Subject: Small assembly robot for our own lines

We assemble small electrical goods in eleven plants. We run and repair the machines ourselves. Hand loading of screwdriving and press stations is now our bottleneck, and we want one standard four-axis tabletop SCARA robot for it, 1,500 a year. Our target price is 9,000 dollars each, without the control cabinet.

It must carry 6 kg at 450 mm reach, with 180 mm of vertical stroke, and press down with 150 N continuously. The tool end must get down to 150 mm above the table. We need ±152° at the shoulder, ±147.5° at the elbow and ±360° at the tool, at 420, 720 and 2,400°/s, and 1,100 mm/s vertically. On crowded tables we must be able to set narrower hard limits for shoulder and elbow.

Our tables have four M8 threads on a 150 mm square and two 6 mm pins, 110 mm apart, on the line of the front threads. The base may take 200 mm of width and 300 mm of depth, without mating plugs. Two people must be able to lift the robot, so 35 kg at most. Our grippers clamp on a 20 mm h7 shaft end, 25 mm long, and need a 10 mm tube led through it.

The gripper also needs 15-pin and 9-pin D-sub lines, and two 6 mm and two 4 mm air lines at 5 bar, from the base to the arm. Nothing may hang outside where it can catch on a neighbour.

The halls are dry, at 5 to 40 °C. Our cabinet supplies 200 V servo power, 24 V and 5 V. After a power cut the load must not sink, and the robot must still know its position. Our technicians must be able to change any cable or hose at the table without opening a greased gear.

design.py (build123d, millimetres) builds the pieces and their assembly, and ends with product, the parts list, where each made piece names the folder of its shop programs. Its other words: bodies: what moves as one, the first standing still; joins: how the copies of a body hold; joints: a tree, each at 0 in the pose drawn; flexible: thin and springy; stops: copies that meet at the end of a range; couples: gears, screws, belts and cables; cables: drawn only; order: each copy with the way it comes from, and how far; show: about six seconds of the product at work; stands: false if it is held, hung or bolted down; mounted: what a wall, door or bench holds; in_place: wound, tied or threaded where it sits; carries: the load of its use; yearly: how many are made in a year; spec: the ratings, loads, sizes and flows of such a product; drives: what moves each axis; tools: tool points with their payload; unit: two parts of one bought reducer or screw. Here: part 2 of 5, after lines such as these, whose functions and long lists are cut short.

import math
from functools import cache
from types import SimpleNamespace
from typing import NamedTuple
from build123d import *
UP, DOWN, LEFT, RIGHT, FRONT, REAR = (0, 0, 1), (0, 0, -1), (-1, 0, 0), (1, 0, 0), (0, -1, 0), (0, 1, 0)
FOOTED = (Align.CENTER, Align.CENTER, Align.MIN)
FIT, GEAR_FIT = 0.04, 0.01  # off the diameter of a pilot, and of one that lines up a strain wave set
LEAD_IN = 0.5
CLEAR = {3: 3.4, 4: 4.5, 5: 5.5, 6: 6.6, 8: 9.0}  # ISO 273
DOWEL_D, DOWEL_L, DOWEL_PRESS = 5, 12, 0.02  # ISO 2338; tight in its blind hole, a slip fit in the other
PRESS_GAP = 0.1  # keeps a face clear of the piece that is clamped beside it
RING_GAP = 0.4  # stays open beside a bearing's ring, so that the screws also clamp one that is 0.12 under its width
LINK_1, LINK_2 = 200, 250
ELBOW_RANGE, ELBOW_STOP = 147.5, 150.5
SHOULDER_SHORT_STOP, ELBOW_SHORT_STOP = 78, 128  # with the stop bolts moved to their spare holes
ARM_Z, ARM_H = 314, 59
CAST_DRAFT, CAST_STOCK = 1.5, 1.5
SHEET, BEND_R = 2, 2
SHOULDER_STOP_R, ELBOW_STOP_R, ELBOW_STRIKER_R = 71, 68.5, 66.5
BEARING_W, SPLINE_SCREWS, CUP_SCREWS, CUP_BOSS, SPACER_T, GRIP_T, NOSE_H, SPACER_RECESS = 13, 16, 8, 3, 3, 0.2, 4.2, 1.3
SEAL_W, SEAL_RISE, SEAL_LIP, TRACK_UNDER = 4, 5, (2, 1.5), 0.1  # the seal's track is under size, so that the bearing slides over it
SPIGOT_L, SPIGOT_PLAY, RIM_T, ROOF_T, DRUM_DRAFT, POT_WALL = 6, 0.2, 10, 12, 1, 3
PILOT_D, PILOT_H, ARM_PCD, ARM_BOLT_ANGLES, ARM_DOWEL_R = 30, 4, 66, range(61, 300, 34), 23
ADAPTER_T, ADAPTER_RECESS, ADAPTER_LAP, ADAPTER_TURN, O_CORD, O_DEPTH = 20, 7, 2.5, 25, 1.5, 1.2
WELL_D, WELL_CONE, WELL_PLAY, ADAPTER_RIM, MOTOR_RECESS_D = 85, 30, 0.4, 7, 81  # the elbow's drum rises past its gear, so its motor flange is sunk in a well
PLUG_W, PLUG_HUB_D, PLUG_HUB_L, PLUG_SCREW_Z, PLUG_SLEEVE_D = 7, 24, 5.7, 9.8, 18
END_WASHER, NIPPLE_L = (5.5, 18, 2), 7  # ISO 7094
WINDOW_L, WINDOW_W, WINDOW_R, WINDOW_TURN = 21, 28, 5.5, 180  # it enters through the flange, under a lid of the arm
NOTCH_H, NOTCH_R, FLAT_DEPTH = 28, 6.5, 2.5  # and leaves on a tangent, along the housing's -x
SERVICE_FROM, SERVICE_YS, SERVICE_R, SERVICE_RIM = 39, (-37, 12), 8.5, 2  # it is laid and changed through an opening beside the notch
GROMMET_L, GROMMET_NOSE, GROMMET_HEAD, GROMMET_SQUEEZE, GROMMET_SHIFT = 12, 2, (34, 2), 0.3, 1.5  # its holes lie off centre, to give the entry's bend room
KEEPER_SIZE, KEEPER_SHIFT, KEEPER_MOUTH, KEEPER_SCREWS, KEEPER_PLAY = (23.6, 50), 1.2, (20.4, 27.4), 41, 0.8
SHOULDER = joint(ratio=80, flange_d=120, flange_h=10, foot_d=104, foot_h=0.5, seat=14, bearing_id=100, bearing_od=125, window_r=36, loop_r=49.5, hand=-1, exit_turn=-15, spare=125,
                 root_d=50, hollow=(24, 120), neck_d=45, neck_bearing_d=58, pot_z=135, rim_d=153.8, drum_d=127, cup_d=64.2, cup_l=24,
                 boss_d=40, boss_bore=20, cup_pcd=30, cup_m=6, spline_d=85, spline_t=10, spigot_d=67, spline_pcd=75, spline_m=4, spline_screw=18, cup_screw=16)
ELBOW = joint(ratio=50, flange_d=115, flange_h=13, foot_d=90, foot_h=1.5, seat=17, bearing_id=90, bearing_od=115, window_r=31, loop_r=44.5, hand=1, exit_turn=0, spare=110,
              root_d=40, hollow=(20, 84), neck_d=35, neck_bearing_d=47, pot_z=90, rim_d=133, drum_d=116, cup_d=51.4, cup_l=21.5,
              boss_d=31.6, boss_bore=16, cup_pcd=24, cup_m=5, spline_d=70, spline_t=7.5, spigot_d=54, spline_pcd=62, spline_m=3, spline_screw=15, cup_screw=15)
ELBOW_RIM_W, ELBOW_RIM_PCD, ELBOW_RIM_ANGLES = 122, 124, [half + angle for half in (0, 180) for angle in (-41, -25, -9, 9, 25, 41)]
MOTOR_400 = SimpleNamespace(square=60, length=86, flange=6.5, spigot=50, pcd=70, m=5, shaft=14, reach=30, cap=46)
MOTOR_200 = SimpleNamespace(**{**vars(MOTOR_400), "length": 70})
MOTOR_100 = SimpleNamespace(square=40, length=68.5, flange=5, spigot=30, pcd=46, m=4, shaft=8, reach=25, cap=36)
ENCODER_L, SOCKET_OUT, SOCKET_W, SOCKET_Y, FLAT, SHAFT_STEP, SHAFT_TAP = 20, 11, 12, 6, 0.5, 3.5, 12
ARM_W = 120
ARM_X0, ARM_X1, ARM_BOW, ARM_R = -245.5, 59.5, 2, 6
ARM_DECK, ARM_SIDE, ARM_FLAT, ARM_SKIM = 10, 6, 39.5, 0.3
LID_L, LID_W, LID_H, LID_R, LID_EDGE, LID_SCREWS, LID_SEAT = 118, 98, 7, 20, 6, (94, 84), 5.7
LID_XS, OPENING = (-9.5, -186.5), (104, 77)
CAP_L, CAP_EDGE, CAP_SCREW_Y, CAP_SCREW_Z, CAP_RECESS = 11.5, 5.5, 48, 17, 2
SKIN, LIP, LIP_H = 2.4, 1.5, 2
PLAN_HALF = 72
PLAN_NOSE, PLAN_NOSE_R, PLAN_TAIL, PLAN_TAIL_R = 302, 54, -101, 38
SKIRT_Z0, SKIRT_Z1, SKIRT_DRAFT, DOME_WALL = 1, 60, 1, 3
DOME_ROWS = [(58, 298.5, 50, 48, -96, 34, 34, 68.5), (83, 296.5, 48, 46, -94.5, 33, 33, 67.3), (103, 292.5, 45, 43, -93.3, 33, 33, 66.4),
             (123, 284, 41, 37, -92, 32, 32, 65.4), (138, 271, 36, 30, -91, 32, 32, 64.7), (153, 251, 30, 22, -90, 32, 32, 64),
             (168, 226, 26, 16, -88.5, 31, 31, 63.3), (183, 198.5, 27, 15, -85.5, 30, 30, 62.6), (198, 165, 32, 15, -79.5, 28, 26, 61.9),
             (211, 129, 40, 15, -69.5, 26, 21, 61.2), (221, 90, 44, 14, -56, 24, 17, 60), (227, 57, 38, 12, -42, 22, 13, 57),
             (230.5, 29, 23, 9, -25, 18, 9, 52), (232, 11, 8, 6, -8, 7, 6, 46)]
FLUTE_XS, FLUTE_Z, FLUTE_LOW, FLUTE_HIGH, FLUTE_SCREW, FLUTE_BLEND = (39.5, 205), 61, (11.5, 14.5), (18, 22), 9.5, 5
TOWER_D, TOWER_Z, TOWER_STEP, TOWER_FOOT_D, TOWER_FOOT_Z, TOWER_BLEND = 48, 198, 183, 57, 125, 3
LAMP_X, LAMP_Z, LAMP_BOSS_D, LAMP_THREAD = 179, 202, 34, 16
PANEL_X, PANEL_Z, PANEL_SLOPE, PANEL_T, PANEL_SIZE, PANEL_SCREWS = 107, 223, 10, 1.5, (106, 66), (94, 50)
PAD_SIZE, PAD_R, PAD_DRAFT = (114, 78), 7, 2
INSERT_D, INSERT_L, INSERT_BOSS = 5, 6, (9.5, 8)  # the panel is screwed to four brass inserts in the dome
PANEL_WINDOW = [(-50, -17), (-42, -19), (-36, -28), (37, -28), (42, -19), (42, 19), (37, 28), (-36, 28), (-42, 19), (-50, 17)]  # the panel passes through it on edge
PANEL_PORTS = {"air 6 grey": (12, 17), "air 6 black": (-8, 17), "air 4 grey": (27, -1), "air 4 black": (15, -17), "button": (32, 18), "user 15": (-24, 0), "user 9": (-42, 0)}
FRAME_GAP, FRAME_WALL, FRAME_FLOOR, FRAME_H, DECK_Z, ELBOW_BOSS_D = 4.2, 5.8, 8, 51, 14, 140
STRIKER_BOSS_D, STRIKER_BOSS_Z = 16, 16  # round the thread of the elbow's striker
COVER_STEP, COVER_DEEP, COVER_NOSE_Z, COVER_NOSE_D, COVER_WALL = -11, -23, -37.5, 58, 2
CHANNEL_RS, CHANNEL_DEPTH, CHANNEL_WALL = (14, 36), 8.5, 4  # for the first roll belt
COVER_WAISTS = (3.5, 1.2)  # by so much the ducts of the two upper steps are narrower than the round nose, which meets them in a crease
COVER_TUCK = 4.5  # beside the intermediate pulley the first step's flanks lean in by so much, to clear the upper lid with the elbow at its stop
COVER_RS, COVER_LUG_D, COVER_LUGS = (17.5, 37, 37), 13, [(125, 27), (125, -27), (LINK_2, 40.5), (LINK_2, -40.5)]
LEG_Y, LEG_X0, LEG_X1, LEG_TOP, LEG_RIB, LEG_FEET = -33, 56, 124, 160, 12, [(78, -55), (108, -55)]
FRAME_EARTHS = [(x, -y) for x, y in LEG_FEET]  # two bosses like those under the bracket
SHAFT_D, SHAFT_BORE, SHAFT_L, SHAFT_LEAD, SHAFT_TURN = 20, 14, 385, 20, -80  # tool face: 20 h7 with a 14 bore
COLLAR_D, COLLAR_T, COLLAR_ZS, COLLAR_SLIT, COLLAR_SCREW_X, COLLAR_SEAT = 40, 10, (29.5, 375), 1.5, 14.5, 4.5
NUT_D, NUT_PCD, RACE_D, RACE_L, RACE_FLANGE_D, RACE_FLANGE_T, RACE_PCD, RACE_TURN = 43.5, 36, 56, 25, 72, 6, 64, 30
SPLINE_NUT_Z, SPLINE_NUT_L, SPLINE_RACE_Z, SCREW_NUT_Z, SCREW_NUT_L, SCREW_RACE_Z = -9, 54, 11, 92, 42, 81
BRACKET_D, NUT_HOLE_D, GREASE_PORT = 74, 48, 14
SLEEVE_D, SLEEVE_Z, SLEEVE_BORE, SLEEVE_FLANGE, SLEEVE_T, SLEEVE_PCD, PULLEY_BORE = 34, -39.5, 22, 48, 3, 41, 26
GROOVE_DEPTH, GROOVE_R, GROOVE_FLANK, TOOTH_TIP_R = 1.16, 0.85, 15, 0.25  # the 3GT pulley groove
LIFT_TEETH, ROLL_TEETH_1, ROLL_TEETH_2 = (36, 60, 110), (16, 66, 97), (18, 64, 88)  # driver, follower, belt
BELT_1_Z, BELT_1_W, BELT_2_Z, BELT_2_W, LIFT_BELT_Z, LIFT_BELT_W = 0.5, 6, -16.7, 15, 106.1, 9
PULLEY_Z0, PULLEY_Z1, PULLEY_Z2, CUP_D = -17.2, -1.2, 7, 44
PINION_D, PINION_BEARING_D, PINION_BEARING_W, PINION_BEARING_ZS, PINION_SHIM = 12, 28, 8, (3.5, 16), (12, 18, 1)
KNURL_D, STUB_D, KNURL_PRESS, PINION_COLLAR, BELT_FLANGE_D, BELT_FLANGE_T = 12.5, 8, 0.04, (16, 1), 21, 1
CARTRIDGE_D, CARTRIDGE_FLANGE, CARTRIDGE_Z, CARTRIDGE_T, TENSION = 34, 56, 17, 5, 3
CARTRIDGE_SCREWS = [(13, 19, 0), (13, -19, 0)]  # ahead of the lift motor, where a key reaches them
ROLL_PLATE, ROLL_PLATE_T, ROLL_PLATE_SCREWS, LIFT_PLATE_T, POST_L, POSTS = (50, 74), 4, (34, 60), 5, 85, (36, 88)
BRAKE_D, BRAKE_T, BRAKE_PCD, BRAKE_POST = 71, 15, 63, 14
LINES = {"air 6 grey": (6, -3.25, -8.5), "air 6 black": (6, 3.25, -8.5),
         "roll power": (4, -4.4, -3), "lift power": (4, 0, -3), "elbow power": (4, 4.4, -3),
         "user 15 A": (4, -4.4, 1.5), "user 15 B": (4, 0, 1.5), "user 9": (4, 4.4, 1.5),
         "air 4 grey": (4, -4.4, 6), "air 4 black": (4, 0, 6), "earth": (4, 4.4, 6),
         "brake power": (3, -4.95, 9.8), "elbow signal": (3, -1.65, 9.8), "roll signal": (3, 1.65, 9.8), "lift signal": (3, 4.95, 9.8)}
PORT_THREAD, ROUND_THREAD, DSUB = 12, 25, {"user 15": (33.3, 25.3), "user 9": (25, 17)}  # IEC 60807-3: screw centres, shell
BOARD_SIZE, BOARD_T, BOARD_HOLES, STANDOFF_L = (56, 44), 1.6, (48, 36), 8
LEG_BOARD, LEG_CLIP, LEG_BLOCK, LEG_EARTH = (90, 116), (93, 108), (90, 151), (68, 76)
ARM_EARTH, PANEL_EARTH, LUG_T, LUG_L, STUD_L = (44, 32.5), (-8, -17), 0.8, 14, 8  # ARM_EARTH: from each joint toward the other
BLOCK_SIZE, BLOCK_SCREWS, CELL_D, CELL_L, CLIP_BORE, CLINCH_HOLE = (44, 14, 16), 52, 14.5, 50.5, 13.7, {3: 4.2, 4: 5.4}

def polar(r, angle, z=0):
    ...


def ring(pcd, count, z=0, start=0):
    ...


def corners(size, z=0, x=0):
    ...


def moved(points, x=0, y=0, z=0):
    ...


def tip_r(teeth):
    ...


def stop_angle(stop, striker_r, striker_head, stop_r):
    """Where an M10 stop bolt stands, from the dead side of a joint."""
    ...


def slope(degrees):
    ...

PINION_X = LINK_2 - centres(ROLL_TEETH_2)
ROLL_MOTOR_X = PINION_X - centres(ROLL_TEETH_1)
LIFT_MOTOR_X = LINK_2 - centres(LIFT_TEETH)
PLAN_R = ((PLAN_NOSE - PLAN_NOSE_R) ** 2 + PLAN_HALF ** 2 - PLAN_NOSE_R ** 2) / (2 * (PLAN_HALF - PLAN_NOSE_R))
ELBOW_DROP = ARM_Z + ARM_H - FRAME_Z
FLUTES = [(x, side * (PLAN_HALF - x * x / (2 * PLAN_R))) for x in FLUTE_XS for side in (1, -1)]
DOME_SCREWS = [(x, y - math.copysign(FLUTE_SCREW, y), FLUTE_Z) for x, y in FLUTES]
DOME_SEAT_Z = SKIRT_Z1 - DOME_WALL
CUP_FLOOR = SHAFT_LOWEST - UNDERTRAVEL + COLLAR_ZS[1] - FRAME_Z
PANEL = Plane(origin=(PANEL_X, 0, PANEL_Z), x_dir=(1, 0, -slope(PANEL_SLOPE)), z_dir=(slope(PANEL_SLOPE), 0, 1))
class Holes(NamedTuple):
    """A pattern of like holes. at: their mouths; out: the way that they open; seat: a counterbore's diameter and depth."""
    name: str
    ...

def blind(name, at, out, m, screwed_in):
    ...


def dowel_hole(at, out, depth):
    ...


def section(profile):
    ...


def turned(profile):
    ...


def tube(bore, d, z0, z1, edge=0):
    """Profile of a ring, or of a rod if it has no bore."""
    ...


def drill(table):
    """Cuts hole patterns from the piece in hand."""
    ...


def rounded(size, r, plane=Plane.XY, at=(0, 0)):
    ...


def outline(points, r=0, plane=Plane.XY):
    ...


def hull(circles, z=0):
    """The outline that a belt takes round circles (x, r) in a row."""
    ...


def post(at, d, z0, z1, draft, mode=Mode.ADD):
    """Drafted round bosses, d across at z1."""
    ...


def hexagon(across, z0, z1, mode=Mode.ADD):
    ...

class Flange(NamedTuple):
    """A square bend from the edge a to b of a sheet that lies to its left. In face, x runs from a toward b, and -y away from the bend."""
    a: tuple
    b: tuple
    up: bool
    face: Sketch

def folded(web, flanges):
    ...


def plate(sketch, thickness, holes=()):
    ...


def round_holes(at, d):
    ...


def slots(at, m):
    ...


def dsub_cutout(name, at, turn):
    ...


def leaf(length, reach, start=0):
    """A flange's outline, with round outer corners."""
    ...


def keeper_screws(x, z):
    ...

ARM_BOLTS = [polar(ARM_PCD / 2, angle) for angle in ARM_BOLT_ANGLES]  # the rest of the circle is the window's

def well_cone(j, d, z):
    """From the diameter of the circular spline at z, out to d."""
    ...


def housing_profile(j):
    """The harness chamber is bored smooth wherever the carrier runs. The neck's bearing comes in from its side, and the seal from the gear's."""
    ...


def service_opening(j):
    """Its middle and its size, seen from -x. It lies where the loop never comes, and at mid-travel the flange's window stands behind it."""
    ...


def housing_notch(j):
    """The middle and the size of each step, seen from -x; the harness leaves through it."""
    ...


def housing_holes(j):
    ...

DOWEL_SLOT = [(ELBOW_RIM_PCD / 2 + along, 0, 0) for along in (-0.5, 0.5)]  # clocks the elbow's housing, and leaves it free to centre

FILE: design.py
def gear_housing(j):
    with BuildPart() as part:
        revolve(section(housing_profile(j)), Axis.Z)
        for middle, size in housing_notch(j):
            extrude(rounded(size, NOTCH_R, Plane(middle, UP, LEFT)), j.drum_d / 2, mode=Mode.SUBTRACT)
        middle, size = service_opening(j)
        extrude(rounded(size, SERVICE_R, Plane(middle, UP, LEFT)), j.drum_d / 2, mode=Mode.SUBTRACT)
        with Locations((-j.flat, 0, j.ceiling + 1.5)):
            Box(2 * FLAT_DEPTH, j.drum_d, ROOF_T, align=(Align.MAX, Align.CENTER, Align.MIN), mode=Mode.SUBTRACT)
        if j is ELBOW:
            Box(2 * j.rim_d, ELBOW_RIM_W, j.top, align=FOOTED, mode=Mode.INTERSECT)
            with BuildSketch():
                SlotArc(Edge.make_line(*DOWEL_SLOT), DOWEL_D + FIT)
            extrude(amount=j.rim_z1, mode=Mode.SUBTRACT)
        drill(housing_holes(j))
    return part.part


def make_shoulder_housing():
    return gear_housing(SHOULDER)


def make_elbow_housing():
    return gear_housing(ELBOW)


def adapter_profile(j):
    bore, groove = MOTOR_400.spigot / 2, MOTOR_400.spigot / 2 + 2
    under, rim = j.top - j.adapter_z, j.body_d / 2
    seat = [(groove, ADAPTER_T), (groove, ADAPTER_T - O_DEPTH), (bore, ADAPTER_T - O_DEPTH, 0.3), (bore, ADAPTER_RECESS, LEAD_IN)]
    if j.sunk:  # piloted in the well, which is bored with the circular spline's seat
        pilot = j.mouth_d - FIT
        return [*well_cone(j, pilot, ADAPTER_RECESS), (pilot / 2, under), (rim, under, LEAD_IN), (rim, j.adapter_h, LEAD_IN),
                (MOTOR_RECESS_D / 2, j.adapter_h, LEAD_IN), (MOTOR_RECESS_D / 2, ADAPTER_T), *seat]
    return [(j.spline_d / 2, under, 0.3), (rim, under, LEAD_IN), (rim, j.adapter_h, LEAD_IN), *seat, (j.spline_d / 2, ADAPTER_RECESS)]


def adapter_holes(j):
    return [Holes("housing screws", ring(j.adapter_pcd, 4, j.adapter_h, ADAPTER_TURN), UP, CLEAR[4], j.adapter_rim, seat=(7.5, 2)),
            blind("motor", ring(MOTOR_400.pcd, 4, ADAPTER_T, 45), UP, 5, 7.5)]


def motor_flange(j):
    with BuildPart() as part:
        revolve(section(adapter_profile(j)), Axis.Z)
        drill(adapter_holes(j))
    return part.part


def make_shoulder_motor_flange():
    return motor_flange(SHOULDER)


def make_elbow_motor_flange():
    return motor_flange(ELBOW)


def spacer_profile(j):
    """Piloted on the flange's nose; it bears inside the flexspline's boss, clear of the diaphragm."""
    return [(0, SPACER_RECESS), (j.boss_bore / 2, SPACER_RECESS), (j.boss_bore / 2, 0, 0.2), (j.boss_d / 2, 0, 0.4), (j.boss_d / 2, SPACER_T, 0.2), (0, SPACER_T)]


def spacer_holes(j):
    """The vent lets out the air that the spacer traps on the flange's nose."""
    return [Holes("screws", ring(j.cup_pcd, CUP_SCREWS, SPACER_T), UP, CLEAR[j.cup_m], SPACER_T), Holes("air vent", [(4, 0, SPACER_T)], UP, 2.5, SPACER_T)]


def spacer(j):
    with BuildPart() as part:
        revolve(section(spacer_profile(j)), Axis.Z)
        drill(spacer_holes(j))
    return part.part


def make_shoulder_spacer():
    return spacer(SHOULDER)


def make_elbow_spacer():
    return spacer(ELBOW)


def plug_z(j):
    """From the motor's face to the wave generator."""
    return j.motor_z - j.spline_z1


GENERATOR_SLEEVE_PROFILE = tube(MOTOR_400.shaft + 0.1, PLUG_SLEEVE_D, SHAFT_STEP, plug_z(ELBOW), 0.2)


def make_generator_sleeve():
    """Stands on the step of the motor's shaft, and sets the wave generator's depth in the teeth."""
    with BuildPart() as part:
        revolve(section(GENERATOR_SLEEVE_PROFILE), Axis.Z)
    return part.part


# ---------------------------------------------------------------- inner arm
ELBOW_STOP_ANGLES = [side * stop_angle(stop, ELBOW_STRIKER_R, 13, ELBOW_STOP_R) for stop in (ELBOW_STOP, ELBOW_SHORT_STOP) for side in (1, -1)]
TOP = ARM_H / 2
ARM_HOLES = [
    Holes("shoulder bolts", moved(ARM_BOLTS, z=-TOP), DOWN, CLEAR[6], ARM_DECK),
    Holes("shoulder dowel", [(-ARM_DOWEL_R, 0, -TOP)], DOWN, DOWEL_D, ARM_DECK, "ream"),
    Holes("striker", [(-SHOULDER_STOP_R, 0, -TOP)], DOWN, 10, ARM_DECK, "tap"),
    blind("lower lid", corners(LID_SCREWS, -TOP, LID_XS[1]), DOWN, 3, 6.5),
    Holes("elbow bolts", [(-LINK_1 - x, y, TOP) for x, y, _ in ARM_BOLTS], UP, CLEAR[6], ARM_DECK),
    Holes("elbow dowel", [(ARM_DOWEL_R - LINK_1, 0, TOP)], UP, DOWEL_D, ARM_DECK, "ream"),
    Holes("stop bolts", moved([polar(ELBOW_STOP_R, angle, TOP) for angle in ELBOW_STOP_ANGLES], -LINK_1), UP, 10, 2 * ARM_DECK, "tap"),
    blind("upper lid", corners(LID_SCREWS, TOP, LID_XS[0]), UP, 3, 6.5),
    Holes("shoulder earth", [(-ARM_EARTH[0], ARM_EARTH[1], -TOP)], DOWN, 4, ARM_DECK, "tap"),  # bare of anodising under the lug
    Holes("elbow earth", [(ARM_EARTH[0] - LINK_1, ARM_EARTH[1], TOP)], UP, 4, ARM_DECK, "tap"),  # bare of anodising under the lug
    *[blind("end cap", [(x, y, CAP_SCREW_Z) for y in (-CAP_SCREW_Y, CAP_SCREW_Y)], out, 4, 6.5) for x, out in ((ARM_X0, LEFT), (ARM_X1, RIGHT))]]
# side, the joint's x, the harness window's x, the middle of the opening under the lid
ARM_DECKS = [(-1, 0, SHOULDER.window_r - KEEPER_SHIFT, LID_XS[1]), (1, -LINK_1, KEEPER_SHIFT - ELBOW.window_r - LINK_1, LID_XS[0])]
ARM_WINDOW = [size + KEEPER_PLAY for size in KEEPER_SIZE]  # takes the grommet's keeper
ARM_WINDOW_R = ARM_WINDOW[0] / 2 - 0.1


def arm_outline(skim=0, inset=0):
    half, high = ARM_W / 2 - inset, TOP + skim - inset
    with BuildSketch() as sketch:
        with BuildLine():
            for side in (1, -1):
                ThreePointArc((side * (half - ARM_BOW), -high), (side * half, 0), (side * (half - ARM_BOW), high))
                Line((ARM_BOW - half, side * high), (half - ARM_BOW, side * high))
        make_face()
        fillet(sketch.vertices(), ARM_R - inset)
    return sketch.sketch


def arm_void(inset=0):
    side, deck, flat, knee = ARM_W / 2 - ARM_SIDE - inset, TOP - ARM_DECK - inset, ARM_FLAT - inset * 0.4, 6 - inset * 0.4
    half = [(flat, -deck), (side, -knee), (side, knee), (flat, deck)]
    return outline(half + [(-y, -z) for y, z in half], 3)


def make_inner_arm():
    end = Plane.YZ.offset(ARM_X0)
    with BuildPart() as part:
        extrude(end * arm_outline(), ARM_X1 - ARM_X0, dir=RIGHT)
        extrude(end * arm_void(), ARM_X1 - ARM_X0, dir=RIGHT, mode=Mode.SUBTRACT)
        for side, axis, window, opening in ARM_DECKS:
            deck = Plane((0, 0, side * TOP), RIGHT, (0, 0, -side))
            with Locations(deck * Pos(axis, 0)):
                add(turned([(0, 0), (PILOT_D / 2 + LEAD_IN, 0), (PILOT_D / 2, LEAD_IN), (PILOT_D / 2, ARM_DECK + 1), (0, ARM_DECK + 1)]), mode=Mode.SUBTRACT)
            extrude(rounded(ARM_WINDOW, ARM_WINDOW_R, deck, (window, 0)), ARM_DECK + 1, mode=Mode.SUBTRACT)
            extrude(rounded(OPENING, LID_R, deck, (opening, 0)), ARM_DECK + 1, mode=Mode.SUBTRACT)
        drill(ARM_HOLES)
    return part.part


def shell(sketch, height, edge, draft):
    with BuildPart() as part:
        extrude(sketch, height, dir=UP, taper=draft)
        fillet(part.edges().group_by(Axis.Z)[-1], edge)
    return part.part


def lip(outer, inner, height):
    """A locating rim that hangs from the inside of a cover."""
    with BuildPart() as part:
        extrude(Pos(0, 0, -LIP_H) * outer, height + LIP_H, dir=UP, taper=-0.6)
        extrude(Pos(0, 0, -LIP_H) * inner, height + LIP_H, dir=UP, taper=0.6, mode=Mode.SUBTRACT)
    return part.part


@cache
def lid_outside():
    with BuildPart() as part:
        add(shell(rounded((LID_L, LID_W), LID_R), LID_H, LID_EDGE, 3))
        with Locations(*corners(LID_SCREWS)):
            add(turned([(0, SKIN), (CLEAR[3] / 2, SKIN), (1.8, LID_SEAT - 1.6), (3.4, LID_SEAT), (3.45, LID_H + 1), (0, LID_H + 1)]), mode=Mode.SUBTRACT)
    return part.part


def make_lid():
    with BuildPart() as room:
        add(shell(rounded((LID_L - 2 * SKIN, LID_W - 2 * SKIN), LID_R - SKIN), LID_H - SKIN, LID_EDGE - SKIN, 3))
        post(corners(LID_SCREWS), 7, LID_H, 0, 1, Mode.SUBTRACT)
    with BuildPart() as part:
        add(lid_outside())
        add(room.part, mode=Mode.SUBTRACT)
        rims = [rounded((OPENING[0] - 2 * gap, OPENING[1] - 2 * gap), LID_R - gap) for gap in (0.3, 0.3 + LIP)]
        add(lip(*rims, LID_H - SKIN + 0.5))
        post(corners(LID_SCREWS), CLEAR[3], -1, SKIN, 1, Mode.SUBTRACT)
    return part.part


CAP_SCREWS = [(-CAP_SCREW_Y, CAP_SCREW_Z, CAP_L - CAP_RECESS), (CAP_SCREW_Y, CAP_SCREW_Z, CAP_L - CAP_RECESS)]


@cache
def end_cap_outside():
    with BuildPart() as part:
        add(shell(arm_outline(), CAP_L, CAP_EDGE, 1.5))
        post(CAP_SCREWS, 8.6, CAP_L + 1, CAP_L - CAP_RECESS, 2, Mode.SUBTRACT)
    return part.part


def make_end_cap():
    with BuildPart() as room:
        add(shell(arm_outline(inset=SKIN), CAP_L - SKIN, CAP_EDGE - SKIN, 1.5))
        post(CAP_SCREWS, 7.6, CAP_L, 0, 1, Mode.SUBTRACT)
        post(CAP_SCREWS, 11.6, CAP_L, CAP_L - CAP_RECESS - SKIN, 2, Mode.SUBTRACT)
    with BuildPart() as part:
        add(end_cap_outside())
        add(room.part, mode=Mode.SUBTRACT)
        size = (2 * ARM_FLAT - 4, ARM_H - 2 * ARM_DECK - 1)
        add(lip(rounded(size, 4), rounded((size[0] - 2 * LIP, size[1] - 2 * LIP), 4 - LIP), CAP_L - SKIN + 0.5))
        post(CAP_SCREWS, CLEAR[4], -1, CAP_L - CAP_RECESS, 0.7, Mode.SUBTRACT)
    return part.part


# ---------------------------------------------------------------- outer arm
def plan(inset, z):
    """The outer arm seen from above: nose, two long arcs and a square tail."""
    nose, centre = Vector(PLAN_NOSE - PLAN_NOSE_R, 0), Vector(0, PLAN_HALF - PLAN_R)
    cheek = nose + (nose - centre).normalized() * (PLAN_NOSE_R - inset)
    tail = PLAN_TAIL + inset
    rear = centre.Y + math.sqrt((PLAN_R - inset) ** 2 - tail ** 2)
    with BuildSketch(Plane.XY.offset(z)) as sketch:
        with BuildLine():
            ThreePointArc((cheek.X, -cheek.Y), (PLAN_NOSE - inset, 0), (cheek.X, cheek.Y))
            for side in (1, -1):
                ThreePointArc((cheek.X, side * cheek.Y), (0, side * (PLAN_HALF - inset)), (tail, side * rear))
            Line((tail, rear), (tail, -rear))
        make_face()
        fillet(sketch.vertices().group_by(Axis.X)[0], PLAN_TAIL_R - inset)
    return sketch.sketch


ELBOW_SEAT_Z = ELBOW.rim_z0 + ELBOW_DROP - RING_GAP

ROLL_PLATE_AT = corners(ROLL_PLATE_SCREWS, DECK_Z, ROLL_MOTOR_X)
CARTRIDGE_AT = moved(CARTRIDGE_SCREWS, PINION_X, 0, CARTRIDGE_Z)
POSTS_AT = corners(POSTS, DECK_Z, LIFT_MOTOR_X)
FRAME_BORES = [(ROLL_MOTOR_X, 26), (PINION_X, CARTRIDGE_D + TENSION + 1), (LINK_2, NUT_HOLE_D)]
FRAME_HOLES = [
    Holes("striker", [(ELBOW_STRIKER_R, 0, 0)], DOWN, 8, 11, "tap", False),
    blind("belt cover", [(x, y, 0) for x, y in COVER_LUGS], DOWN, 4, 5.5),
    Holes("spline nut", moved(ring(RACE_PCD, 6, 0, RACE_TURN), LINK_2), DOWN, CLEAR[4], SPLINE_RACE_Z, seat=(8, 4.5)),
    blind("gear housing", [polar(ELBOW_RIM_PCD / 2, a, ELBOW_SEAT_Z) for a in ELBOW_RIM_ANGLES], UP, 4, 10),
    dowel_hole((-ELBOW_RIM_PCD / 2, 0, ELBOW_SEAT_Z), UP, 7),
    blind("roll motor", ROLL_PLATE_AT, UP, 4, 7.2),
    Holes("intermediate housing", CARTRIDGE_AT, UP, 4, CARTRIDGE_Z - CHANNEL_DEPTH + 0.5, "tap"),
    blind("posts", POSTS_AT, UP, 5, 7.5),
    blind("panel bracket", [(x, y, FRAME_H) for x, y in LEG_FEET], UP, 4, 8),
    blind("earth screws", [(x, y, FRAME_H) for x, y in FRAME_EARTHS], UP, 4, 7.2),  # these bosses and the bracket's are bare of paint
    blind("dome", moved(DOME_SCREWS, z=DOME_SEAT_Z - FLUTE_Z), UP, 4, 6),
    Holes("grease nipple", [(0, FRAME_GAP - PLAN_HALF, ELBOW.seat + ELBOW_DROP + BEARING_W / 2)], FRONT, 6, PLAN_HALF - FRAME_GAP - ELBOW.bearing_od / 2 + 0.2, "tap")]  # under the dome's skirt


def elbow_seat():
    with BuildSketch() as sketch:
        Circle(ELBOW.rim_d / 2 + 0.7)
        Rectangle(2 * ELBOW.rim_d, ELBOW_RIM_W + 1.2, mode=Mode.INTERSECT)
        fillet([v for v in sketch.vertices() if abs(v.Y) > 1], 6.5)
    return sketch.sketch


def channel_outline(grown, z):
    return hull([(x, r + grown) for x, r in zip((ROLL_MOTOR_X, PINION_X), CHANNEL_RS)], z)


def belt_channel(stock=0):
    """Lets the first roll belt run above the frame's underside."""
    with BuildPart() as part:
        extrude(channel_outline(-CHANNEL_DEPTH * slope(3), CHANNEL_DEPTH), CHANNEL_DEPTH + stock, dir=DOWN, taper=-3)
    return part.part


@cache
def frame_casting(stock=0):
    """A tub with bosses; stock lies on the faces that are milled flat."""
    draft = CAST_DRAFT
    with BuildPart() as room:
        extrude(plan(FRAME_GAP + FRAME_WALL, FRAME_FLOOR), FRAME_H + 10, dir=UP, taper=-draft)
        fillet(room.edges().group_by(Axis.Z)[0], 3)
        post([(0, 0)], ELBOW_BOSS_D, 0, ELBOW_SEAT_Z + CAST_STOCK, 5, Mode.SUBTRACT)
        post([(ELBOW_STRIKER_R, 0)], STRIKER_BOSS_D, 0, STRIKER_BOSS_Z, 5, Mode.SUBTRACT)
        post([(LINK_2, 0)], 100, 0, DECK_Z, 5, Mode.SUBTRACT)
        extrude(channel_outline(CHANNEL_WALL, CHANNEL_DEPTH + CHANNEL_WALL), CHANNEL_DEPTH, dir=DOWN, taper=-5, mode=Mode.SUBTRACT)
        post([(PINION_X, 0)], CARTRIDGE_FLANGE + 2, 0, CARTRIDGE_Z + stock, 5, Mode.SUBTRACT)
        post(POSTS_AT, 13, 0, DECK_Z + stock, 5, Mode.SUBTRACT)
        for side in (1, -1):
            pad = rounded((52, 15), 7, Plane.XY.offset(DECK_Z + stock), (ROLL_MOTOR_X + 4, side * (ROLL_PLATE_SCREWS[1] / 2 - 0.5)))
            extrude(pad, DECK_Z, dir=DOWN, taper=-5, mode=Mode.SUBTRACT)
    with BuildPart() as part:
        extrude(plan(FRAME_GAP - stock * slope(1.2), -stock), FRAME_H + stock, dir=UP, taper=1.2)
        add([room.part, belt_channel(stock)], mode=Mode.SUBTRACT)
        for x, y in LEG_FEET + FRAME_EARTHS:
            extrude(rounded((13, 14), 3.5, Plane.XY.offset(FRAME_H + stock), (x, y)), FRAME_H + stock - 2, dir=DOWN, taper=-1)
        post(DOME_SCREWS, 8, FRAME_H - 3, DOME_SEAT_Z + stock, draft)
        post([(x, y - math.copysign(1, y)) for x, y, _ in DOME_SCREWS], 10, 2, FRAME_H - 1, 1)
    return part.part


def make_outer_arm():
    j, seat = ELBOW, ELBOW.seat + ELBOW_DROP
    with BuildPart() as part:
        add(frame_casting())
        extrude(Pos(0, 0, ELBOW_SEAT_Z) * elbow_seat(), 3, dir=UP, mode=Mode.SUBTRACT)
        bore = j.bearing_od / 2
        add(turned([(0, -1), (j.throat_r, -1), (j.throat_r, seat), (bore, seat), (bore, ELBOW_SEAT_Z - LEAD_IN), (bore + LEAD_IN, ELBOW_SEAT_Z), (0, ELBOW_SEAT_Z)]), mode=Mode.SUBTRACT)
        for x, d in FRAME_BORES:
            with Locations((x, 0, 0)):
                Cylinder(d / 2, CARTRIDGE_Z + 1, align=FOOTED, mode=Mode.SUBTRACT)
        with Locations((LINK_2, 0, SPLINE_RACE_Z)):
            Cylinder(RACE_FLANGE_D / 2, RACE_FLANGE_T, align=FOOTED, mode=Mode.SUBTRACT)
        drill(FRAME_HOLES)
    return part.part


def dome_levels(count=30):
    """Rows at even steps, on curves that pass through the given rows and never overshoot them."""
    pairs = list(zip(DOME_ROWS, DOME_ROWS[1:]))
    steps = [math.hypot(b[0] - a[0], (b[1] - a[1]) / 2, b[7] - a[7]) for a, b in pairs]
    rates = [[(v - u) / h for u, v in zip(a, b)] for (a, b), h in zip(pairs, steps)]
    slopes = [rates[0], *([2 * p * q / (p + q) if p * q > 0 else 0 for p, q in zip(a, b)] for a, b in zip(rates, rates[1:])), [0.01, *rates[-1][1:]]]
    levels = []
    for i in range(count):
        s, k = i * sum(steps) / (count - 1), 0
        while k < len(steps) - 1 and s > steps[k]:
            s, k = s - steps[k], k + 1
        t, h = s / steps[k], steps[k]
        levels.append([(1 + 2 * t) * (1 - t) ** 2 * a + t * (1 - t) ** 2 * h * p + t * t * (3 - 2 * t) * b + t * t * (t - 1) * h * q
                       for a, b, p, q in zip(*pairs[k], slopes[k], slopes[k + 1])])
    return levels


def dome_section(z, front, front_l, front_w, rear, rear_l, rear_w, half):
    side = lambda x: Vector(x, half - x * x / (2 * PLAN_R), z)
    way = lambda x: Vector(1, -x / PLAN_R, 0)
    a, b, bulge = front - front_l, rear + rear_l, 0.55
    nose, tail = Vector(front, side(a).Y - front_w, z), Vector(rear, side(b).Y - rear_w, z)
    curves = [[nose, nose + Vector(0, front_w * 0.5), side(a) + way(a) * front_l * bulge, side(a)],
              [side(a), side(a) - way(a) * (a - b) / 3, side(b) + way(b) * (a - b) / 3, side(b)],
              [side(b), side(b) - way(b) * rear_l * bulge, tail + Vector(0, rear_w * bulge), tail]]
    other = [[Vector(p.X, -p.Y, z) for p in reversed(c)] for c in reversed(curves)]
    return Wire([*(Edge.make_bezier(*c) for c in curves), Edge.make_line(tail, other[0][0]), *(Edge.make_bezier(*c) for c in other), Edge.make_line(other[-1][-1], nose)])


def dome_loft(wall):
    levels, wires = dome_levels(), []
    for k, (z, front, front_l, front_w, rear, rear_l, rear_w, half) in enumerate(levels):
        below, above = levels[max(k - 1, 0)], levels[min(k + 1, len(levels) - 1)]
        f, r, s = (wall * math.tan(math.atan2(above[0] - below[0], abs(above[i] - below[i])) / 2) for i in (1, 4, 7))
        wires.append(dome_section(z - wall, front - f, front_l - f, front_w - s, rear + r, rear_l - r, rear_w - s, half - s))
    return Solid.make_loft(wires)


def flute(at, wall):
    with BuildPart() as part:
        for z, (along, across) in ((DOME_SEAT_Z if wall else FLUTE_Z, FLUTE_LOW), (240, FLUTE_HIGH)):
            with BuildSketch(Plane((*at, z), (0, math.copysign(1, at[1]), 0), UP)):
                Ellipse(across + wall, along + wall)
        loft(ruled=True)
    return part.part


INSERT_HOLES = [Holes("inserts", [tuple(PANEL.from_local_coords(p)) for p in corners(PANEL_SCREWS, -PANEL_T)], tuple(PANEL.z_dir), INSERT_D, INSERT_BOSS[1] + 1)]
INSERT_BOSSES = [tuple(PANEL.from_local_coords(p)) for p in corners(PANEL_SCREWS, -PANEL_T - INSERT_BOSS[1] / 2)]  # their middles


@cache
def dome_body(wall):
    """The dome as one solid; with a wall, the room inside it."""
    with BuildPart() as pad:
        drop = 45
        size = [v - 2 * wall + 2 * drop * slope(PAD_DRAFT) for v in PAD_SIZE]
        extrude(rounded(size, PAD_R - wall + drop * slope(PAD_DRAFT), Plane.XY.offset(PANEL_Z - drop), (PANEL_X, 0)), drop + 15, taper=PAD_DRAFT)
        split(bisect_by=PANEL.offset(-PANEL_T - wall), keep=Keep.BOTTOM)
    with BuildPart() as crown:
        add(dome_loft(wall))
        add([flute(at, wall) for at in FLUTES], mode=Mode.SUBTRACT)
        fillet([e for e in crown.edges(Select.NEW) if e.bounding_box().max.Z > FLUTE_Z + 1], FLUTE_BLEND - wall)
    with BuildPart() as part:
        extrude(plan(wall, SKIRT_Z0), SKIRT_Z1 - SKIRT_Z0 - wall, dir=UP, taper=SKIRT_DRAFT)
        fillet(part.edges().group_by(Axis.Z)[-1], 0.6 if wall else 2)
        add(crown.part)
        add(pad.part)
        r, top = TOWER_D / 2 - wall, TOWER_Z + bool(wall)
        step = [(r + 0.2, TOWER_STEP)] if wall else [(r + 0.7, TOWER_STEP), (r + 0.2, TOWER_STEP + 0.5)]
        with Locations((LINK_2, 0, 0)):
            add(turned([(0, TOWER_FOOT_Z), (TOWER_FOOT_D / 2 - wall, TOWER_FOOT_Z), *step, (r, top), (0, top)]))
        fillet(part.edges(Select.NEW).filter_by(GeomType.BSPLINE), TOWER_BLEND + wall / 2)
        post([(LAMP_X, 0)], LAMP_BOSS_D - 2 * wall, LAMP_Z - 30, LAMP_Z - wall, 2)
        for at in INSERT_BOSSES if wall else []:
            post([at], INSERT_BOSS[0], at[2] + INSERT_BOSS[1], at[2] - INSERT_BOSS[1] / 2, 1, Mode.SUBTRACT)
    return part.part


@cache
def dome_openings():
    """What the core's steel shuts off through the wall."""
    with BuildPart() as part:
        window = [tuple(PANEL.from_local_coords((x, y, -PANEL_T)))[:2] for x, y in PANEL_WINDOW]
        extrude(outline(window, 3, Plane.XY.offset(PANEL_Z + 10)), 27, dir=DOWN, taper=-0.6)
        post([(LAMP_X, 0)], LAMP_THREAD + 0.4, LAMP_Z - 5, LAMP_Z + 1, 1)
        post(DOME_SCREWS, CLEAR[4], DOME_SEAT_Z - 1, FLUTE_Z + 1, 1)
    return part.part


def make_dome():
    with BuildPart() as part:
        add(dome_body(0))
        add(dome_body(DOME_WALL), mode=Mode.SUBTRACT)
        add(dome_openings(), mode=Mode.SUBTRACT)
        drill(INSERT_HOLES)
    return part.part


@cache
def belt_cover_body(wall):
    """Three steps: under the first belt, round the second belt and round the stop sleeve; with a wall, the room inside."""
    xs, lean = (ROLL_MOTOR_X, PINION_X, LINK_2), COVER_STEP * slope(2)
    with BuildPart() as part:
        ducts = (*COVER_RS[:2], COVER_RS[2] - COVER_WAISTS[0])
        leans = (lean, lean - COVER_TUCK, lean)
        loft([hull([(x, r - wall - lean + inward * z / COVER_STEP) for x, r, inward in zip(xs, ducts, leans)], z) for z in (0, COVER_STEP + wall)], ruled=True)
        post([(LINK_2, 0)], 2 * (COVER_RS[2] - wall + wall * slope(2)), 0, COVER_STEP + wall, 2)
        steps = [(COVER_STEP + wall, 22.5 - 0.5 * wall, 35.5 - wall), (COVER_DEEP + 4 + wall / 2, 18 - wall, 35 - wall), (COVER_DEEP + wall, 15.5 - wall / 2, 31.5 - wall / 2)]
        loft([hull([(PINION_X, rear), (LINK_2, nose - COVER_WAISTS[1])], z) for z, rear, nose in steps], ruled=True)
        with Locations((LINK_2, 0, 0)):
            add(turned([(0, steps[0][0]), *((nose, z) for z, _, nose in steps), (0, steps[-1][0])]))
        r, z = COVER_NOSE_D / 2 - wall, COVER_DEEP + wall
        collar = [] if wall else [(r + 2, z), (r + 1.9, z - 1)]
        with Locations((LINK_2, 0, 0)):
            add(turned([(0, z), *collar, (r + 0.3, z - (not wall)), (r, COVER_NOSE_Z + wall), (0, COVER_NOSE_Z + wall)]))
        if wall:
            post(COVER_LUGS, COVER_LUG_D - 0.6, 1, COVER_STEP, -2, Mode.SUBTRACT)
        else:
            post(COVER_LUGS, COVER_LUG_D, 0, COVER_STEP, 2)
            post(COVER_LUGS, 8.4, COVER_STEP - 1, -2.5, 1, Mode.SUBTRACT)
            post(COVER_LUGS[2:], COVER_LUG_D - 0.5, COVER_DEEP, COVER_STEP, 1, Mode.SUBTRACT)
    return part.part


def make_belt_cover():
    with BuildPart() as part:
        add(belt_cover_body(0))
        add(belt_cover_body(COVER_WALL), mode=Mode.SUBTRACT)
        post(COVER_LUGS, CLEAR[4], 1, -3, 1, Mode.SUBTRACT)
        post([(LINK_2, 0)], SLEEVE_D + 2, COVER_NOSE_Z + 3, COVER_NOSE_Z, 1, Mode.SUBTRACT)
    return part.part


def user_panel_flat():
    with BuildSketch() as sketch:
        RectangleRounded(*PANEL_SIZE, 5)
        round_holes(corners(PANEL_SCREWS), CLEAR[4])
        round_holes([PANEL_EARTH], 4)  # for a flush stud
        for name, at in PANEL_PORTS.items():
            if name in DSUB:
                dsub_cutout(name, at, 90)
            else:
                round_holes([at], PORT_THREAD + 0.4)
    return sketch.sketch


def make_user_panel():
    return plate(user_panel_flat(), PANEL_T)


def panel_bracket_flat():
    """A short ribbed leg with a foot, under the user panel; it carries board, plugs and cell."""
    z0 = FRAME_H + SHEET + BEND_R
    low = z0 + 2 * SHEET
    with BuildSketch() as web:
        add(outline([(LEG_X0 + SHEET, z0), (LEG_X1 - SHEET, z0), (LEG_X1, low), (LEG_X1, LEG_TOP), (LEG_X0, LEG_TOP), (LEG_X0, low)]))
        block = [(LEG_BLOCK[0] + side * BLOCK_SCREWS / 2, LEG_BLOCK[1]) for side in (1, -1)]
        round_holes([*moved(corners(BOARD_HOLES), *LEG_BOARD), LEG_CLIP, *block], CLINCH_HOLE[3])
        round_holes([LEG_EARTH], CLINCH_HOLE[4])
    with BuildSketch() as foot:
        add(leaf(LEG_X1 - LEG_X0 - 2 * SHEET, 23.5))
        round_holes([(x - LEG_X0 - SHEET, y - LEG_Y + SHEET + BEND_R) for x, y in LEG_FEET], CLEAR[4])
    rib = leaf(LEG_TOP - low, LEG_RIB)
    return web.sketch, [Flange((LEG_X0, LEG_TOP), (LEG_X0, low), True, rib), Flange((LEG_X1, low), (LEG_X1, LEG_TOP), True, rib),
                        Flange((LEG_X0 + SHEET, z0), (LEG_X1 - SHEET, z0), True, foot.sketch)]


def make_panel_bracket():
    return folded(*panel_bracket_flat())


# ---------------------------------------------------------------- lift and roll
def tooth_gaps(teeth, z):
    """The 3GT grooves of a pulley: a round bottom, flared flanks and rounded tips."""
    tip, flank, across = tip_r(teeth), Vector(polar(1, GROOVE_FLANK)), Vector(polar(1, GROOVE_FLANK + 90))
    foot = Vector(tip - GROOVE_DEPTH + GROOVE_R, 0) + across * GROOVE_R
    start, reach = foot + across * TOOTH_TIP_R, tip - TOOTH_TIP_R + 0.002
    centre = start + flank * (math.sqrt(reach ** 2 - start.dot(across) ** 2) - start.dot(flank))
    head, crest = centre - across * TOOTH_TIP_R, centre + centre.normalized() * TOOTH_TIP_R
    with BuildSketch() as gap:
        with BuildLine():
            Line(foot, head)
            TangentArc(head, crest, tangent=flank)
            Line(crest, (tip + 0.5, 0))
            mirror(about=Plane.XZ)
            ThreePointArc(foot, (tip - GROOVE_DEPTH, 0), (foot.X, -foot.Y))
        make_face()
    with BuildSketch(Plane.XY.offset(z)) as sketch:
        with PolarLocations(0, teeth):
            add(gap.sketch)
    return sketch.sketch


def machined(profile, holes):
    with BuildPart() as part:
        revolve(section(profile), Axis.Z)
        drill(holes)
    return part.part


def pulley(profile, teeth, z0, z1, holes=()):
    with BuildPart() as part:
        revolve(section(profile), Axis.Z)
        drill(holes)
        extrude(tooth_gaps(teeth, z0), z1 - z0, dir=UP, mode=Mode.SUBTRACT)
    return part.part


BRACKET_Z0, BRACKET_Z1 = SPLINE_RACE_Z + RACE_FLANGE_T, SCREW_RACE_Z - RACE_FLANGE_T
BRACKET_PROFILE = tube(RACE_D, BRACKET_D, BRACKET_Z0, BRACKET_Z1, LEAD_IN)  # one bore lines up both nuts
BRACKET_HOLES = [blind("spline nut", ring(RACE_PCD, 6, BRACKET_Z0, RACE_TURN), DOWN, 4, 7.5), blind("screw nut", ring(RACE_PCD, 6, BRACKET_Z1, RACE_TURN), UP, 4, 8),
                 Holes("grease port", [(0, BRACKET_D / 2, (BRACKET_Z0 + BRACKET_Z1) / 2)], REAR, GREASE_PORT, 12)]


def make_screw_nut_bracket():
    return machined(BRACKET_PROFILE, BRACKET_HOLES)


LIFT_PULLEY_Z0, LIFT_PULLEY_Z1, LIFT_PULLEY_Z2 = SCREW_NUT_Z - 2, LIFT_BELT_Z - 2, LIFT_BELT_Z + LIFT_BELT_W + 1
LIFT_PULLEY_PROFILE = [(NUT_D / 2, LIFT_PULLEY_Z0, 0.3), (25.5, LIFT_PULLEY_Z0, LEAD_IN), (25.5, LIFT_PULLEY_Z1), (tip_r(LIFT_TEETH[1]), LIFT_PULLEY_Z1),
                       (tip_r(LIFT_TEETH[1]), LIFT_PULLEY_Z2), (CUP_D / 2, LIFT_PULLEY_Z2, LEAD_IN), (CUP_D / 2, CUP_FLOOR), (SLEEVE_BORE / 2, CUP_FLOOR, LEAD_IN),
                       (SLEEVE_BORE / 2, SCREW_NUT_Z), (NUT_D / 2, SCREW_NUT_Z)]  # the upper collar stops on its floor
LIFT_PULLEY_HOLES = [Holes("nut screws", ring(NUT_PCD, 6, CUP_FLOOR), UP, CLEAR[4], CUP_FLOOR - SCREW_NUT_Z, seat=(7.5, 4.2))]


def make_lift_pulley():
    return pulley(LIFT_PULLEY_PROFILE, LIFT_TEETH[1], LIFT_PULLEY_Z1, LIFT_PULLEY_Z2, LIFT_PULLEY_HOLES)


ROLL_PULLEY_PROFILE = [(PULLEY_BORE / 2, PULLEY_Z0, LEAD_IN), (tip_r(ROLL_TEETH_2[1]), PULLEY_Z0), (tip_r(ROLL_TEETH_2[1]), PULLEY_Z1),
                       (NUT_D / 2, PULLEY_Z1, 0.3), (NUT_D / 2, SPLINE_NUT_Z), (PULLEY_BORE / 2, SPLINE_NUT_Z)]
ROLL_PULLEY_HOLES = [Holes("nut screws", ring(NUT_PCD, 6, PULLEY_Z0), DOWN, CLEAR[4], SPLINE_NUT_Z - PULLEY_Z0, seat=(7.5, 4.2)),
                     blind("stop sleeve", ring(SLEEVE_PCD, 3, PULLEY_Z0, 30), DOWN, 3, 5)]


def make_roll_pulley():
    return pulley(ROLL_PULLEY_PROFILE, ROLL_TEETH_2[1], PULLEY_Z0, PULLEY_Z1, ROLL_PULLEY_HOLES)


SLEEVE_PROFILE = [(SLEEVE_BORE / 2, SLEEVE_Z, LEAD_IN), (SLEEVE_D / 2, SLEEVE_Z, LEAD_IN), (SLEEVE_D / 2, PULLEY_Z0 - SLEEVE_T), (SLEEVE_FLANGE / 2, PULLEY_Z0 - SLEEVE_T, 0.3),
                  (SLEEVE_FLANGE / 2, PULLEY_Z0, 0.3), ((PULLEY_BORE - FIT) / 2, PULLEY_Z0), ((PULLEY_BORE - FIT) / 2, PULLEY_Z0 + 4, LEAD_IN), (SLEEVE_BORE / 2, PULLEY_Z0 + 4)]
SLEEVE_HOLES = [Holes("screws", ring(SLEEVE_PCD, 3, PULLEY_Z0, 30), UP, CLEAR[3], SLEEVE_T)]


def make_stop_sleeve():
    return machined(SLEEVE_PROFILE, SLEEVE_HOLES)


WEB_Z, PINION_TOP = PINION_BEARING_ZS[0] - PINION_SHIM[2], PINION_BEARING_ZS[1] + PINION_BEARING_W
PINION_SEAT_Z, PINION_RECESS = PULLEY_Z1 + PINION_COLLAR[1], PINION_COLLAR[0] + 0.4
PINION_PULLEY_PROFILE = [(KNURL_D / 2, PINION_SEAT_Z, LEAD_IN), (PINION_RECESS / 2, PINION_SEAT_Z), (PINION_RECESS / 2, PULLEY_Z1), (tip_r(ROLL_TEETH_1[1]), PULLEY_Z1),
                         (tip_r(ROLL_TEETH_1[1]), PULLEY_Z2), (CUP_D / 2, PULLEY_Z2, LEAD_IN),
                         (CUP_D / 2, WEB_Z), (KNURL_D / 2, WEB_Z)]  # cupped, so that the lower bearing lies close to the second belt


def make_intermediate_pulley():
    return pulley(PINION_PULLEY_PROFILE, ROLL_TEETH_1[1], PULLEY_Z1, PULLEY_Z2)


ROLL_PINION_PROFILE = [(STUB_D / 2, PULLEY_Z0), (tip_r(ROLL_TEETH_2[0]), PULLEY_Z0), (tip_r(ROLL_TEETH_2[0]), PULLEY_Z1), (STUB_D / 2, PULLEY_Z1, LEAD_IN)]


def make_roll_pinion():
    return pulley(ROLL_PINION_PROFILE, ROLL_TEETH_2[0], PULLEY_Z0, PULLEY_Z1)


# Each pulley is pressed on a knurl, up to the collar between them. The end screw clamps the large one together with both inner rings,
# and the belt flange's screw the small one
STUB_Z, PINION_END = PULLEY_Z0 + 2 * PRESS_GAP, PINION_TOP - 2 * RING_GAP
PINION_PROFILE = [(0, STUB_Z), ((STUB_D + KNURL_PRESS) / 2, STUB_Z, LEAD_IN), ((STUB_D + KNURL_PRESS) / 2, PULLEY_Z1), (PINION_COLLAR[0] / 2, PULLEY_Z1), (PINION_COLLAR[0] / 2, PINION_SEAT_Z),
                  ((KNURL_D + KNURL_PRESS) / 2, PINION_SEAT_Z), ((KNURL_D + KNURL_PRESS) / 2, WEB_Z - PRESS_GAP - 0.3), (PINION_D / 2 - 0.005, WEB_Z - PRESS_GAP),
                  (PINION_D / 2 - 0.005, PINION_END, LEAD_IN), (0, PINION_END)]
PINION_HOLES = [blind("belt flange", [(0, 0, STUB_Z)], DOWN, 3, 5.2), blind("end screw", [(0, 0, PINION_END)], UP, 5, 8)]


def make_intermediate_shaft():
    return machined(PINION_PROFILE, PINION_HOLES)


def belt_flange_flat():
    with BuildSketch() as sketch:
        Circle(BELT_FLANGE_D / 2)
        round_holes([(0, 0)], CLEAR[3])
    return sketch.sketch


def make_belt_flange():
    return plate(belt_flange_flat(), BELT_FLANGE_T)


BEARING_SEAT_R = (PINION_BEARING_D - 0.01) / 2  # M7
CARTRIDGE_PROFILE = [(BEARING_SEAT_R, PINION_BEARING_ZS[0], 0.3), (CARTRIDGE_D / 2, PINION_BEARING_ZS[0], LEAD_IN), (CARTRIDGE_D / 2, CARTRIDGE_Z), (CARTRIDGE_FLANGE / 2, CARTRIDGE_Z, LEAD_IN),
                     (CARTRIDGE_FLANGE / 2, CARTRIDGE_Z + CARTRIDGE_T, LEAD_IN), (CARTRIDGE_D / 2, CARTRIDGE_Z + CARTRIDGE_T), (CARTRIDGE_D / 2, PINION_TOP, LEAD_IN), (BEARING_SEAT_R, PINION_TOP, 0.3),
                     (BEARING_SEAT_R, PINION_BEARING_ZS[1]), (BEARING_SEAT_R - 2, PINION_BEARING_ZS[1]), (BEARING_SEAT_R - 2, PINION_BEARING_ZS[0] + PINION_BEARING_W),
                     (BEARING_SEAT_R, PINION_BEARING_ZS[0] + PINION_BEARING_W)]


def cartridge_slots():
    with BuildSketch() as sketch:
        with Locations(*CARTRIDGE_SCREWS):
            SlotOverall(CLEAR[4] + TENSION, CLEAR[4])
    return sketch.sketch


def make_intermediate_housing():
    with BuildPart() as part:
        revolve(section(CARTRIDGE_PROFILE), Axis.Z)
        extrude(cartridge_slots(), PINION_TOP, mode=Mode.SUBTRACT)
    return part.part


def roll_plate_flat():
    with BuildSketch() as sketch:
        RectangleRounded(*ROLL_PLATE, 5)
        Circle(MOTOR_100.spigot / 2 + 0.15, mode=Mode.SUBTRACT)
        slots(corners(ROLL_PLATE_SCREWS), 4)
    return sketch.sketch


ROLL_PLATE_HOLES = [Holes("motor", ring(MOTOR_100.pcd, 4, ROLL_PLATE_T, 45), UP, 4, ROLL_PLATE_T, "tap")]


def make_roll_motor_plate():
    return plate(roll_plate_flat(), ROLL_PLATE_T, ROLL_PLATE_HOLES)


def lift_plate_flat():
    x, y = POSTS[0] / 2 + 8, POSTS[1] / 2 + 7
    half = [(x, -y), (x, -36), (36, -24), (36, 24), (x, 36), (x, y)]
    with BuildSketch() as sketch:
        add(outline(half + [(-a, -b) for a, b in half], 5))
        Circle(MOTOR_200.spigot / 2 + 0.15, mode=Mode.SUBTRACT)
        slots(corners(POSTS), 5)
    return sketch.sketch


LIFT_PLATE_HOLES = [Holes("motor", ring(MOTOR_200.pcd, 4, LIFT_PLATE_T, 45), UP, 5, LIFT_PLATE_T, "tap"),
                    Holes("brake posts", ring(BRAKE_PCD, 3, LIFT_PLATE_T, 60), UP, 3, LIFT_PLATE_T, "tap")]


def make_lift_motor_plate():
    return plate(lift_plate_flat(), LIFT_PLATE_T, LIFT_PLATE_HOLES)


COLLAR_PROFILE = tube(SHAFT_D, COLLAR_D, 0, COLLAR_T, LEAD_IN)
COLLAR_HOLES = [Holes("clamp screw", [(COLLAR_SCREW_X, COLLAR_SEAT, COLLAR_T / 2)], REAR, CLEAR[4], COLLAR_SEAT),
                Holes("clamp thread", [(COLLAR_SCREW_X, 0, COLLAR_T / 2)], REAR, 4, 0.4 * COLLAR_D, "tap")]


def collar_notch():
    """Takes the clamp screw's head."""
    with BuildSketch(Plane((COLLAR_SCREW_X, COLLAR_SEAT, COLLAR_T / 2), RIGHT, REAR)) as sketch:
        SlotCenterPoint((3, 0), (0, 0), 7.5)
    return sketch.sketch


def make_stop_collar():
    with BuildPart() as part:
        revolve(section(COLLAR_PROFILE), Axis.Z)
        Box(COLLAR_D, COLLAR_SLIT, COLLAR_T, align=(Align.MIN, Align.CENTER, Align.MIN), mode=Mode.SUBTRACT)
        extrude(collar_notch(), COLLAR_D / 2, dir=REAR, mode=Mode.SUBTRACT)
        drill(COLLAR_HOLES)
    return part.part

# ---------------------------------------------------------------- harness pieces
def make_grommet():
    """A plug that is squeezed by its window, and grips each line's jacket in a hole of its own with some 50 N.
    Its head is clamped between the floor of a recess and the keeper, whose face is z = 0."""
    # The fitter slits it with a knife from each hole to the edge, and lays the lines in, clean and dry
    across, corner = WINDOW_L + 2 * GROMMET_SQUEEZE, WINDOW_R + GROMMET_SQUEEZE
    plug = rounded((across, WINDOW_W + 2 * GROMMET_SQUEEZE), corner, Plane.XY.offset(GROMMET_NOSE - GROMMET_L))
    with BuildPart() as part:
        extrude(plug, GROMMET_L - GROMMET_NOSE, dir=UP)
        extrude(plug, GROMMET_NOSE, dir=DOWN, taper=15)
        extrude(rounded((across, GROMMET_HEAD[0]), corner, Plane.XY.offset(-GROMMET_HEAD[1])), GROMMET_HEAD[1] + GROMMET_SQUEEZE, dir=UP)
        for d, out, up in LINES.values():
            with Locations((out, -up - GROMMET_SHIFT, 0)):
                Cylinder((d - GROMMET_SQUEEZE) / 2, 3 * GROMMET_L, mode=Mode.SUBTRACT)
    return part.part


def grommet_keeper_flat():
    """A fork that is slipped round the harness, and screwed down on both ends of a grommet's head."""
    with BuildSketch() as sketch:
        with Locations((KEEPER_SHIFT, 0)):
            SlotOverall(KEEPER_SIZE[1], KEEPER_SIZE[0], rotation=90)
        with Locations((KEEPER_MOUTH[0] / 2, 0)):
            RectangleRounded(2 * KEEPER_MOUTH[0], KEEPER_MOUTH[1], 2, align=(Align.MAX, Align.CENTER), mode=Mode.SUBTRACT)
        round_holes(keeper_screws(0, 0), CLEAR[3])
    return sketch.sketch


def make_grommet_keeper():
    return plate(grommet_keeper_flat(), SHEET)


def make_encoder_board():
    with BuildPart() as part:
        with BuildSketch():
            RectangleRounded(*BOARD_SIZE, 2)
            round_holes(corners(BOARD_HOLES), 3.2)
        extrude(amount=BOARD_T)
    return part.part


# ---------------------------------------------------------------- bought pieces
CAP_HEAD = {3: (5.5, 2.5), 4: (7, 3), 5: (8.5, 4), 6: (10, 5), 8: (13, 6), 10: (16, 8)}  # ISO 4762: head, key
PAN_HEAD = {3: (5.6, 2.4), 4: (8, 3.1)}  # ISO 7045
BUTTON_HEAD = {3: (5.7, 1.65, 2), 4: (7.6, 2.2, 2.5), 5: (9.5, 2.75, 3)}  # ISO 7380


@cache
def make_screw(standard, m, length):
    shank = [(0, -length), (m / 2, -length, min(0.12 * m, 0.6))]
    with BuildPart() as part:
        if standard == "ISO4762":
            head, key = CAP_HEAD[m]
            revolve(section(shank + [(m / 2, 0), (head / 2, 0), (head / 2, m, m / 11), (0, m)]), Axis.Z)
            hexagon(key, 0.45 * m, m, Mode.SUBTRACT)
        elif standard == "ISO7045":
            head, high = PAN_HEAD[m]
            revolve(section(shank + [(m / 2, 0), (head / 2, 0), (head / 2, 0.45 * high), (0.43 * head, 0.8 * high), (0.3 * head, high), (0, high)]), Axis.Z)
            with Locations((0, 0, 0.4 * high)):
                for turn in (0, 90):
                    Box(m, 0.22 * m, high, align=FOOTED, rotation=(0, 0, turn), mode=Mode.SUBTRACT)
        elif standard == "ISO7380":
            head, high, key = BUTTON_HEAD[m]
            revolve(section(shank + [(m / 2, 0), (head / 2, 0), (head / 2, 0.15 * high), (0.4 * head, 0.6 * high), (0.22 * head, high), (0, high)]), Axis.Z)
            hexagon(key, 0.3 * high, high, Mode.SUBTRACT)
        elif standard == "ISO10642":
            revolve(section(shank + [(m / 2, -0.62 * m), (1.12 * m, 0), (0, 0)]), Axis.Z)
            hexagon(2 * m / 3, -0.44 * m, 0, Mode.SUBTRACT)
        else:
            revolve(section(shank + [(m / 2, 0), (0, 0)]), Axis.Z)
            hexagon(m / 2, -0.4 * length, 0, Mode.SUBTRACT)
    return part.part


def make_ring(bore, d, high, edge=0):
    return turned(tube(bore, d, 0, high, edge))


def make_clinch_nut(m):
    body, high = {3: (6.4, 1.5), 4: (7.9, 2)}[m]
    return turned([(m / 2, -0.9), (CLINCH_HOLE[m] / 2, -0.9), (CLINCH_HOLE[m] / 2, 0), (body / 2, 0), (body / 2, high), (m / 2, high)])


def make_hex_post(m, across, length, stud):
    with BuildPart() as part:
        hexagon(across, 0, length)
        revolve(section([(0, -stud), (m / 2, -stud, 0.3), (m / 2, 0), (0, 0)]), Axis.Z)
        add(turned(tube(0, m, max(length - 2.5 * m, 1), length)), mode=Mode.SUBTRACT)
    return part.part


def make_lock_nut(thread, across, high=3):
    with BuildPart() as part:
        hexagon(across, 0, high)
        Cylinder(thread / 2, 4 * high, mode=Mode.SUBTRACT)
    return part.part


def make_roller_rings(j):
    """Inner ring with its rollers, and outer ring with its two lip seals and its grease groove."""
    mid, w, vee, r = (j.bearing_id + j.bearing_od) / 4, BEARING_W, 3.5, j.bearing_od / 2
    inner = [(j.bearing_id / 2, 0, 0.6), (mid - 0.75, 0), (mid - 0.75, w / 2 - vee), (mid, w / 2 - vee), (mid + vee, w / 2), (mid, w / 2 + vee),
             (mid - 0.75, w / 2 + vee), (mid - 0.75, w), (j.bearing_id / 2, w, 0.6)]
    half = [(mid + 0.75, w / 2 - vee + 0.7), (mid + 0.75, 1.5), (mid - 0.73, 1.5), (mid - 0.73, 0.3), (mid + 0.75, 0.3), (mid + 0.75, 0), (r, 0, 0.6), (r, w / 2 - 1), (r - 0.6, w / 2 - 1)]
    return turned(inner), turned([(mid + vee + 0.05, w / 2), *half, *((p[0], w - p[1], *p[2:]) for p in reversed(half))])


def make_grease_nipple():
    """Flush, with a funnel for the gun's point; z = 0 is its face."""
    with BuildPart() as part:
        revolve(section([(1, -NIPPLE_L), (3, -NIPPLE_L, LEAD_IN), (3, 0), (2.2, 0), (0.8, -1.4), (0, -1), (0, -3), (1, -3)]), Axis.Z)
        Box(7, 1, 2, mode=Mode.SUBTRACT)
    return part.part


def make_shaft_seal(j):
    """Its rubber case and its lip are each 0.2 tight."""
    a, b = j.track_d / 2 - 0.1, j.seal_d / 2 + 0.1
    return turned([(a + 0.8, 0), (b, 0, 0.3), (b, SEAL_W), (b - 1.1, SEAL_W), (b - 1.1, 1), (a + 1.6, 1), (a + 1.6, SEAL_W - 0.5), (a + 0.5, SEAL_W - 0.5), (a, SEAL_W - 1.2), (a, SEAL_W - 1.6)])
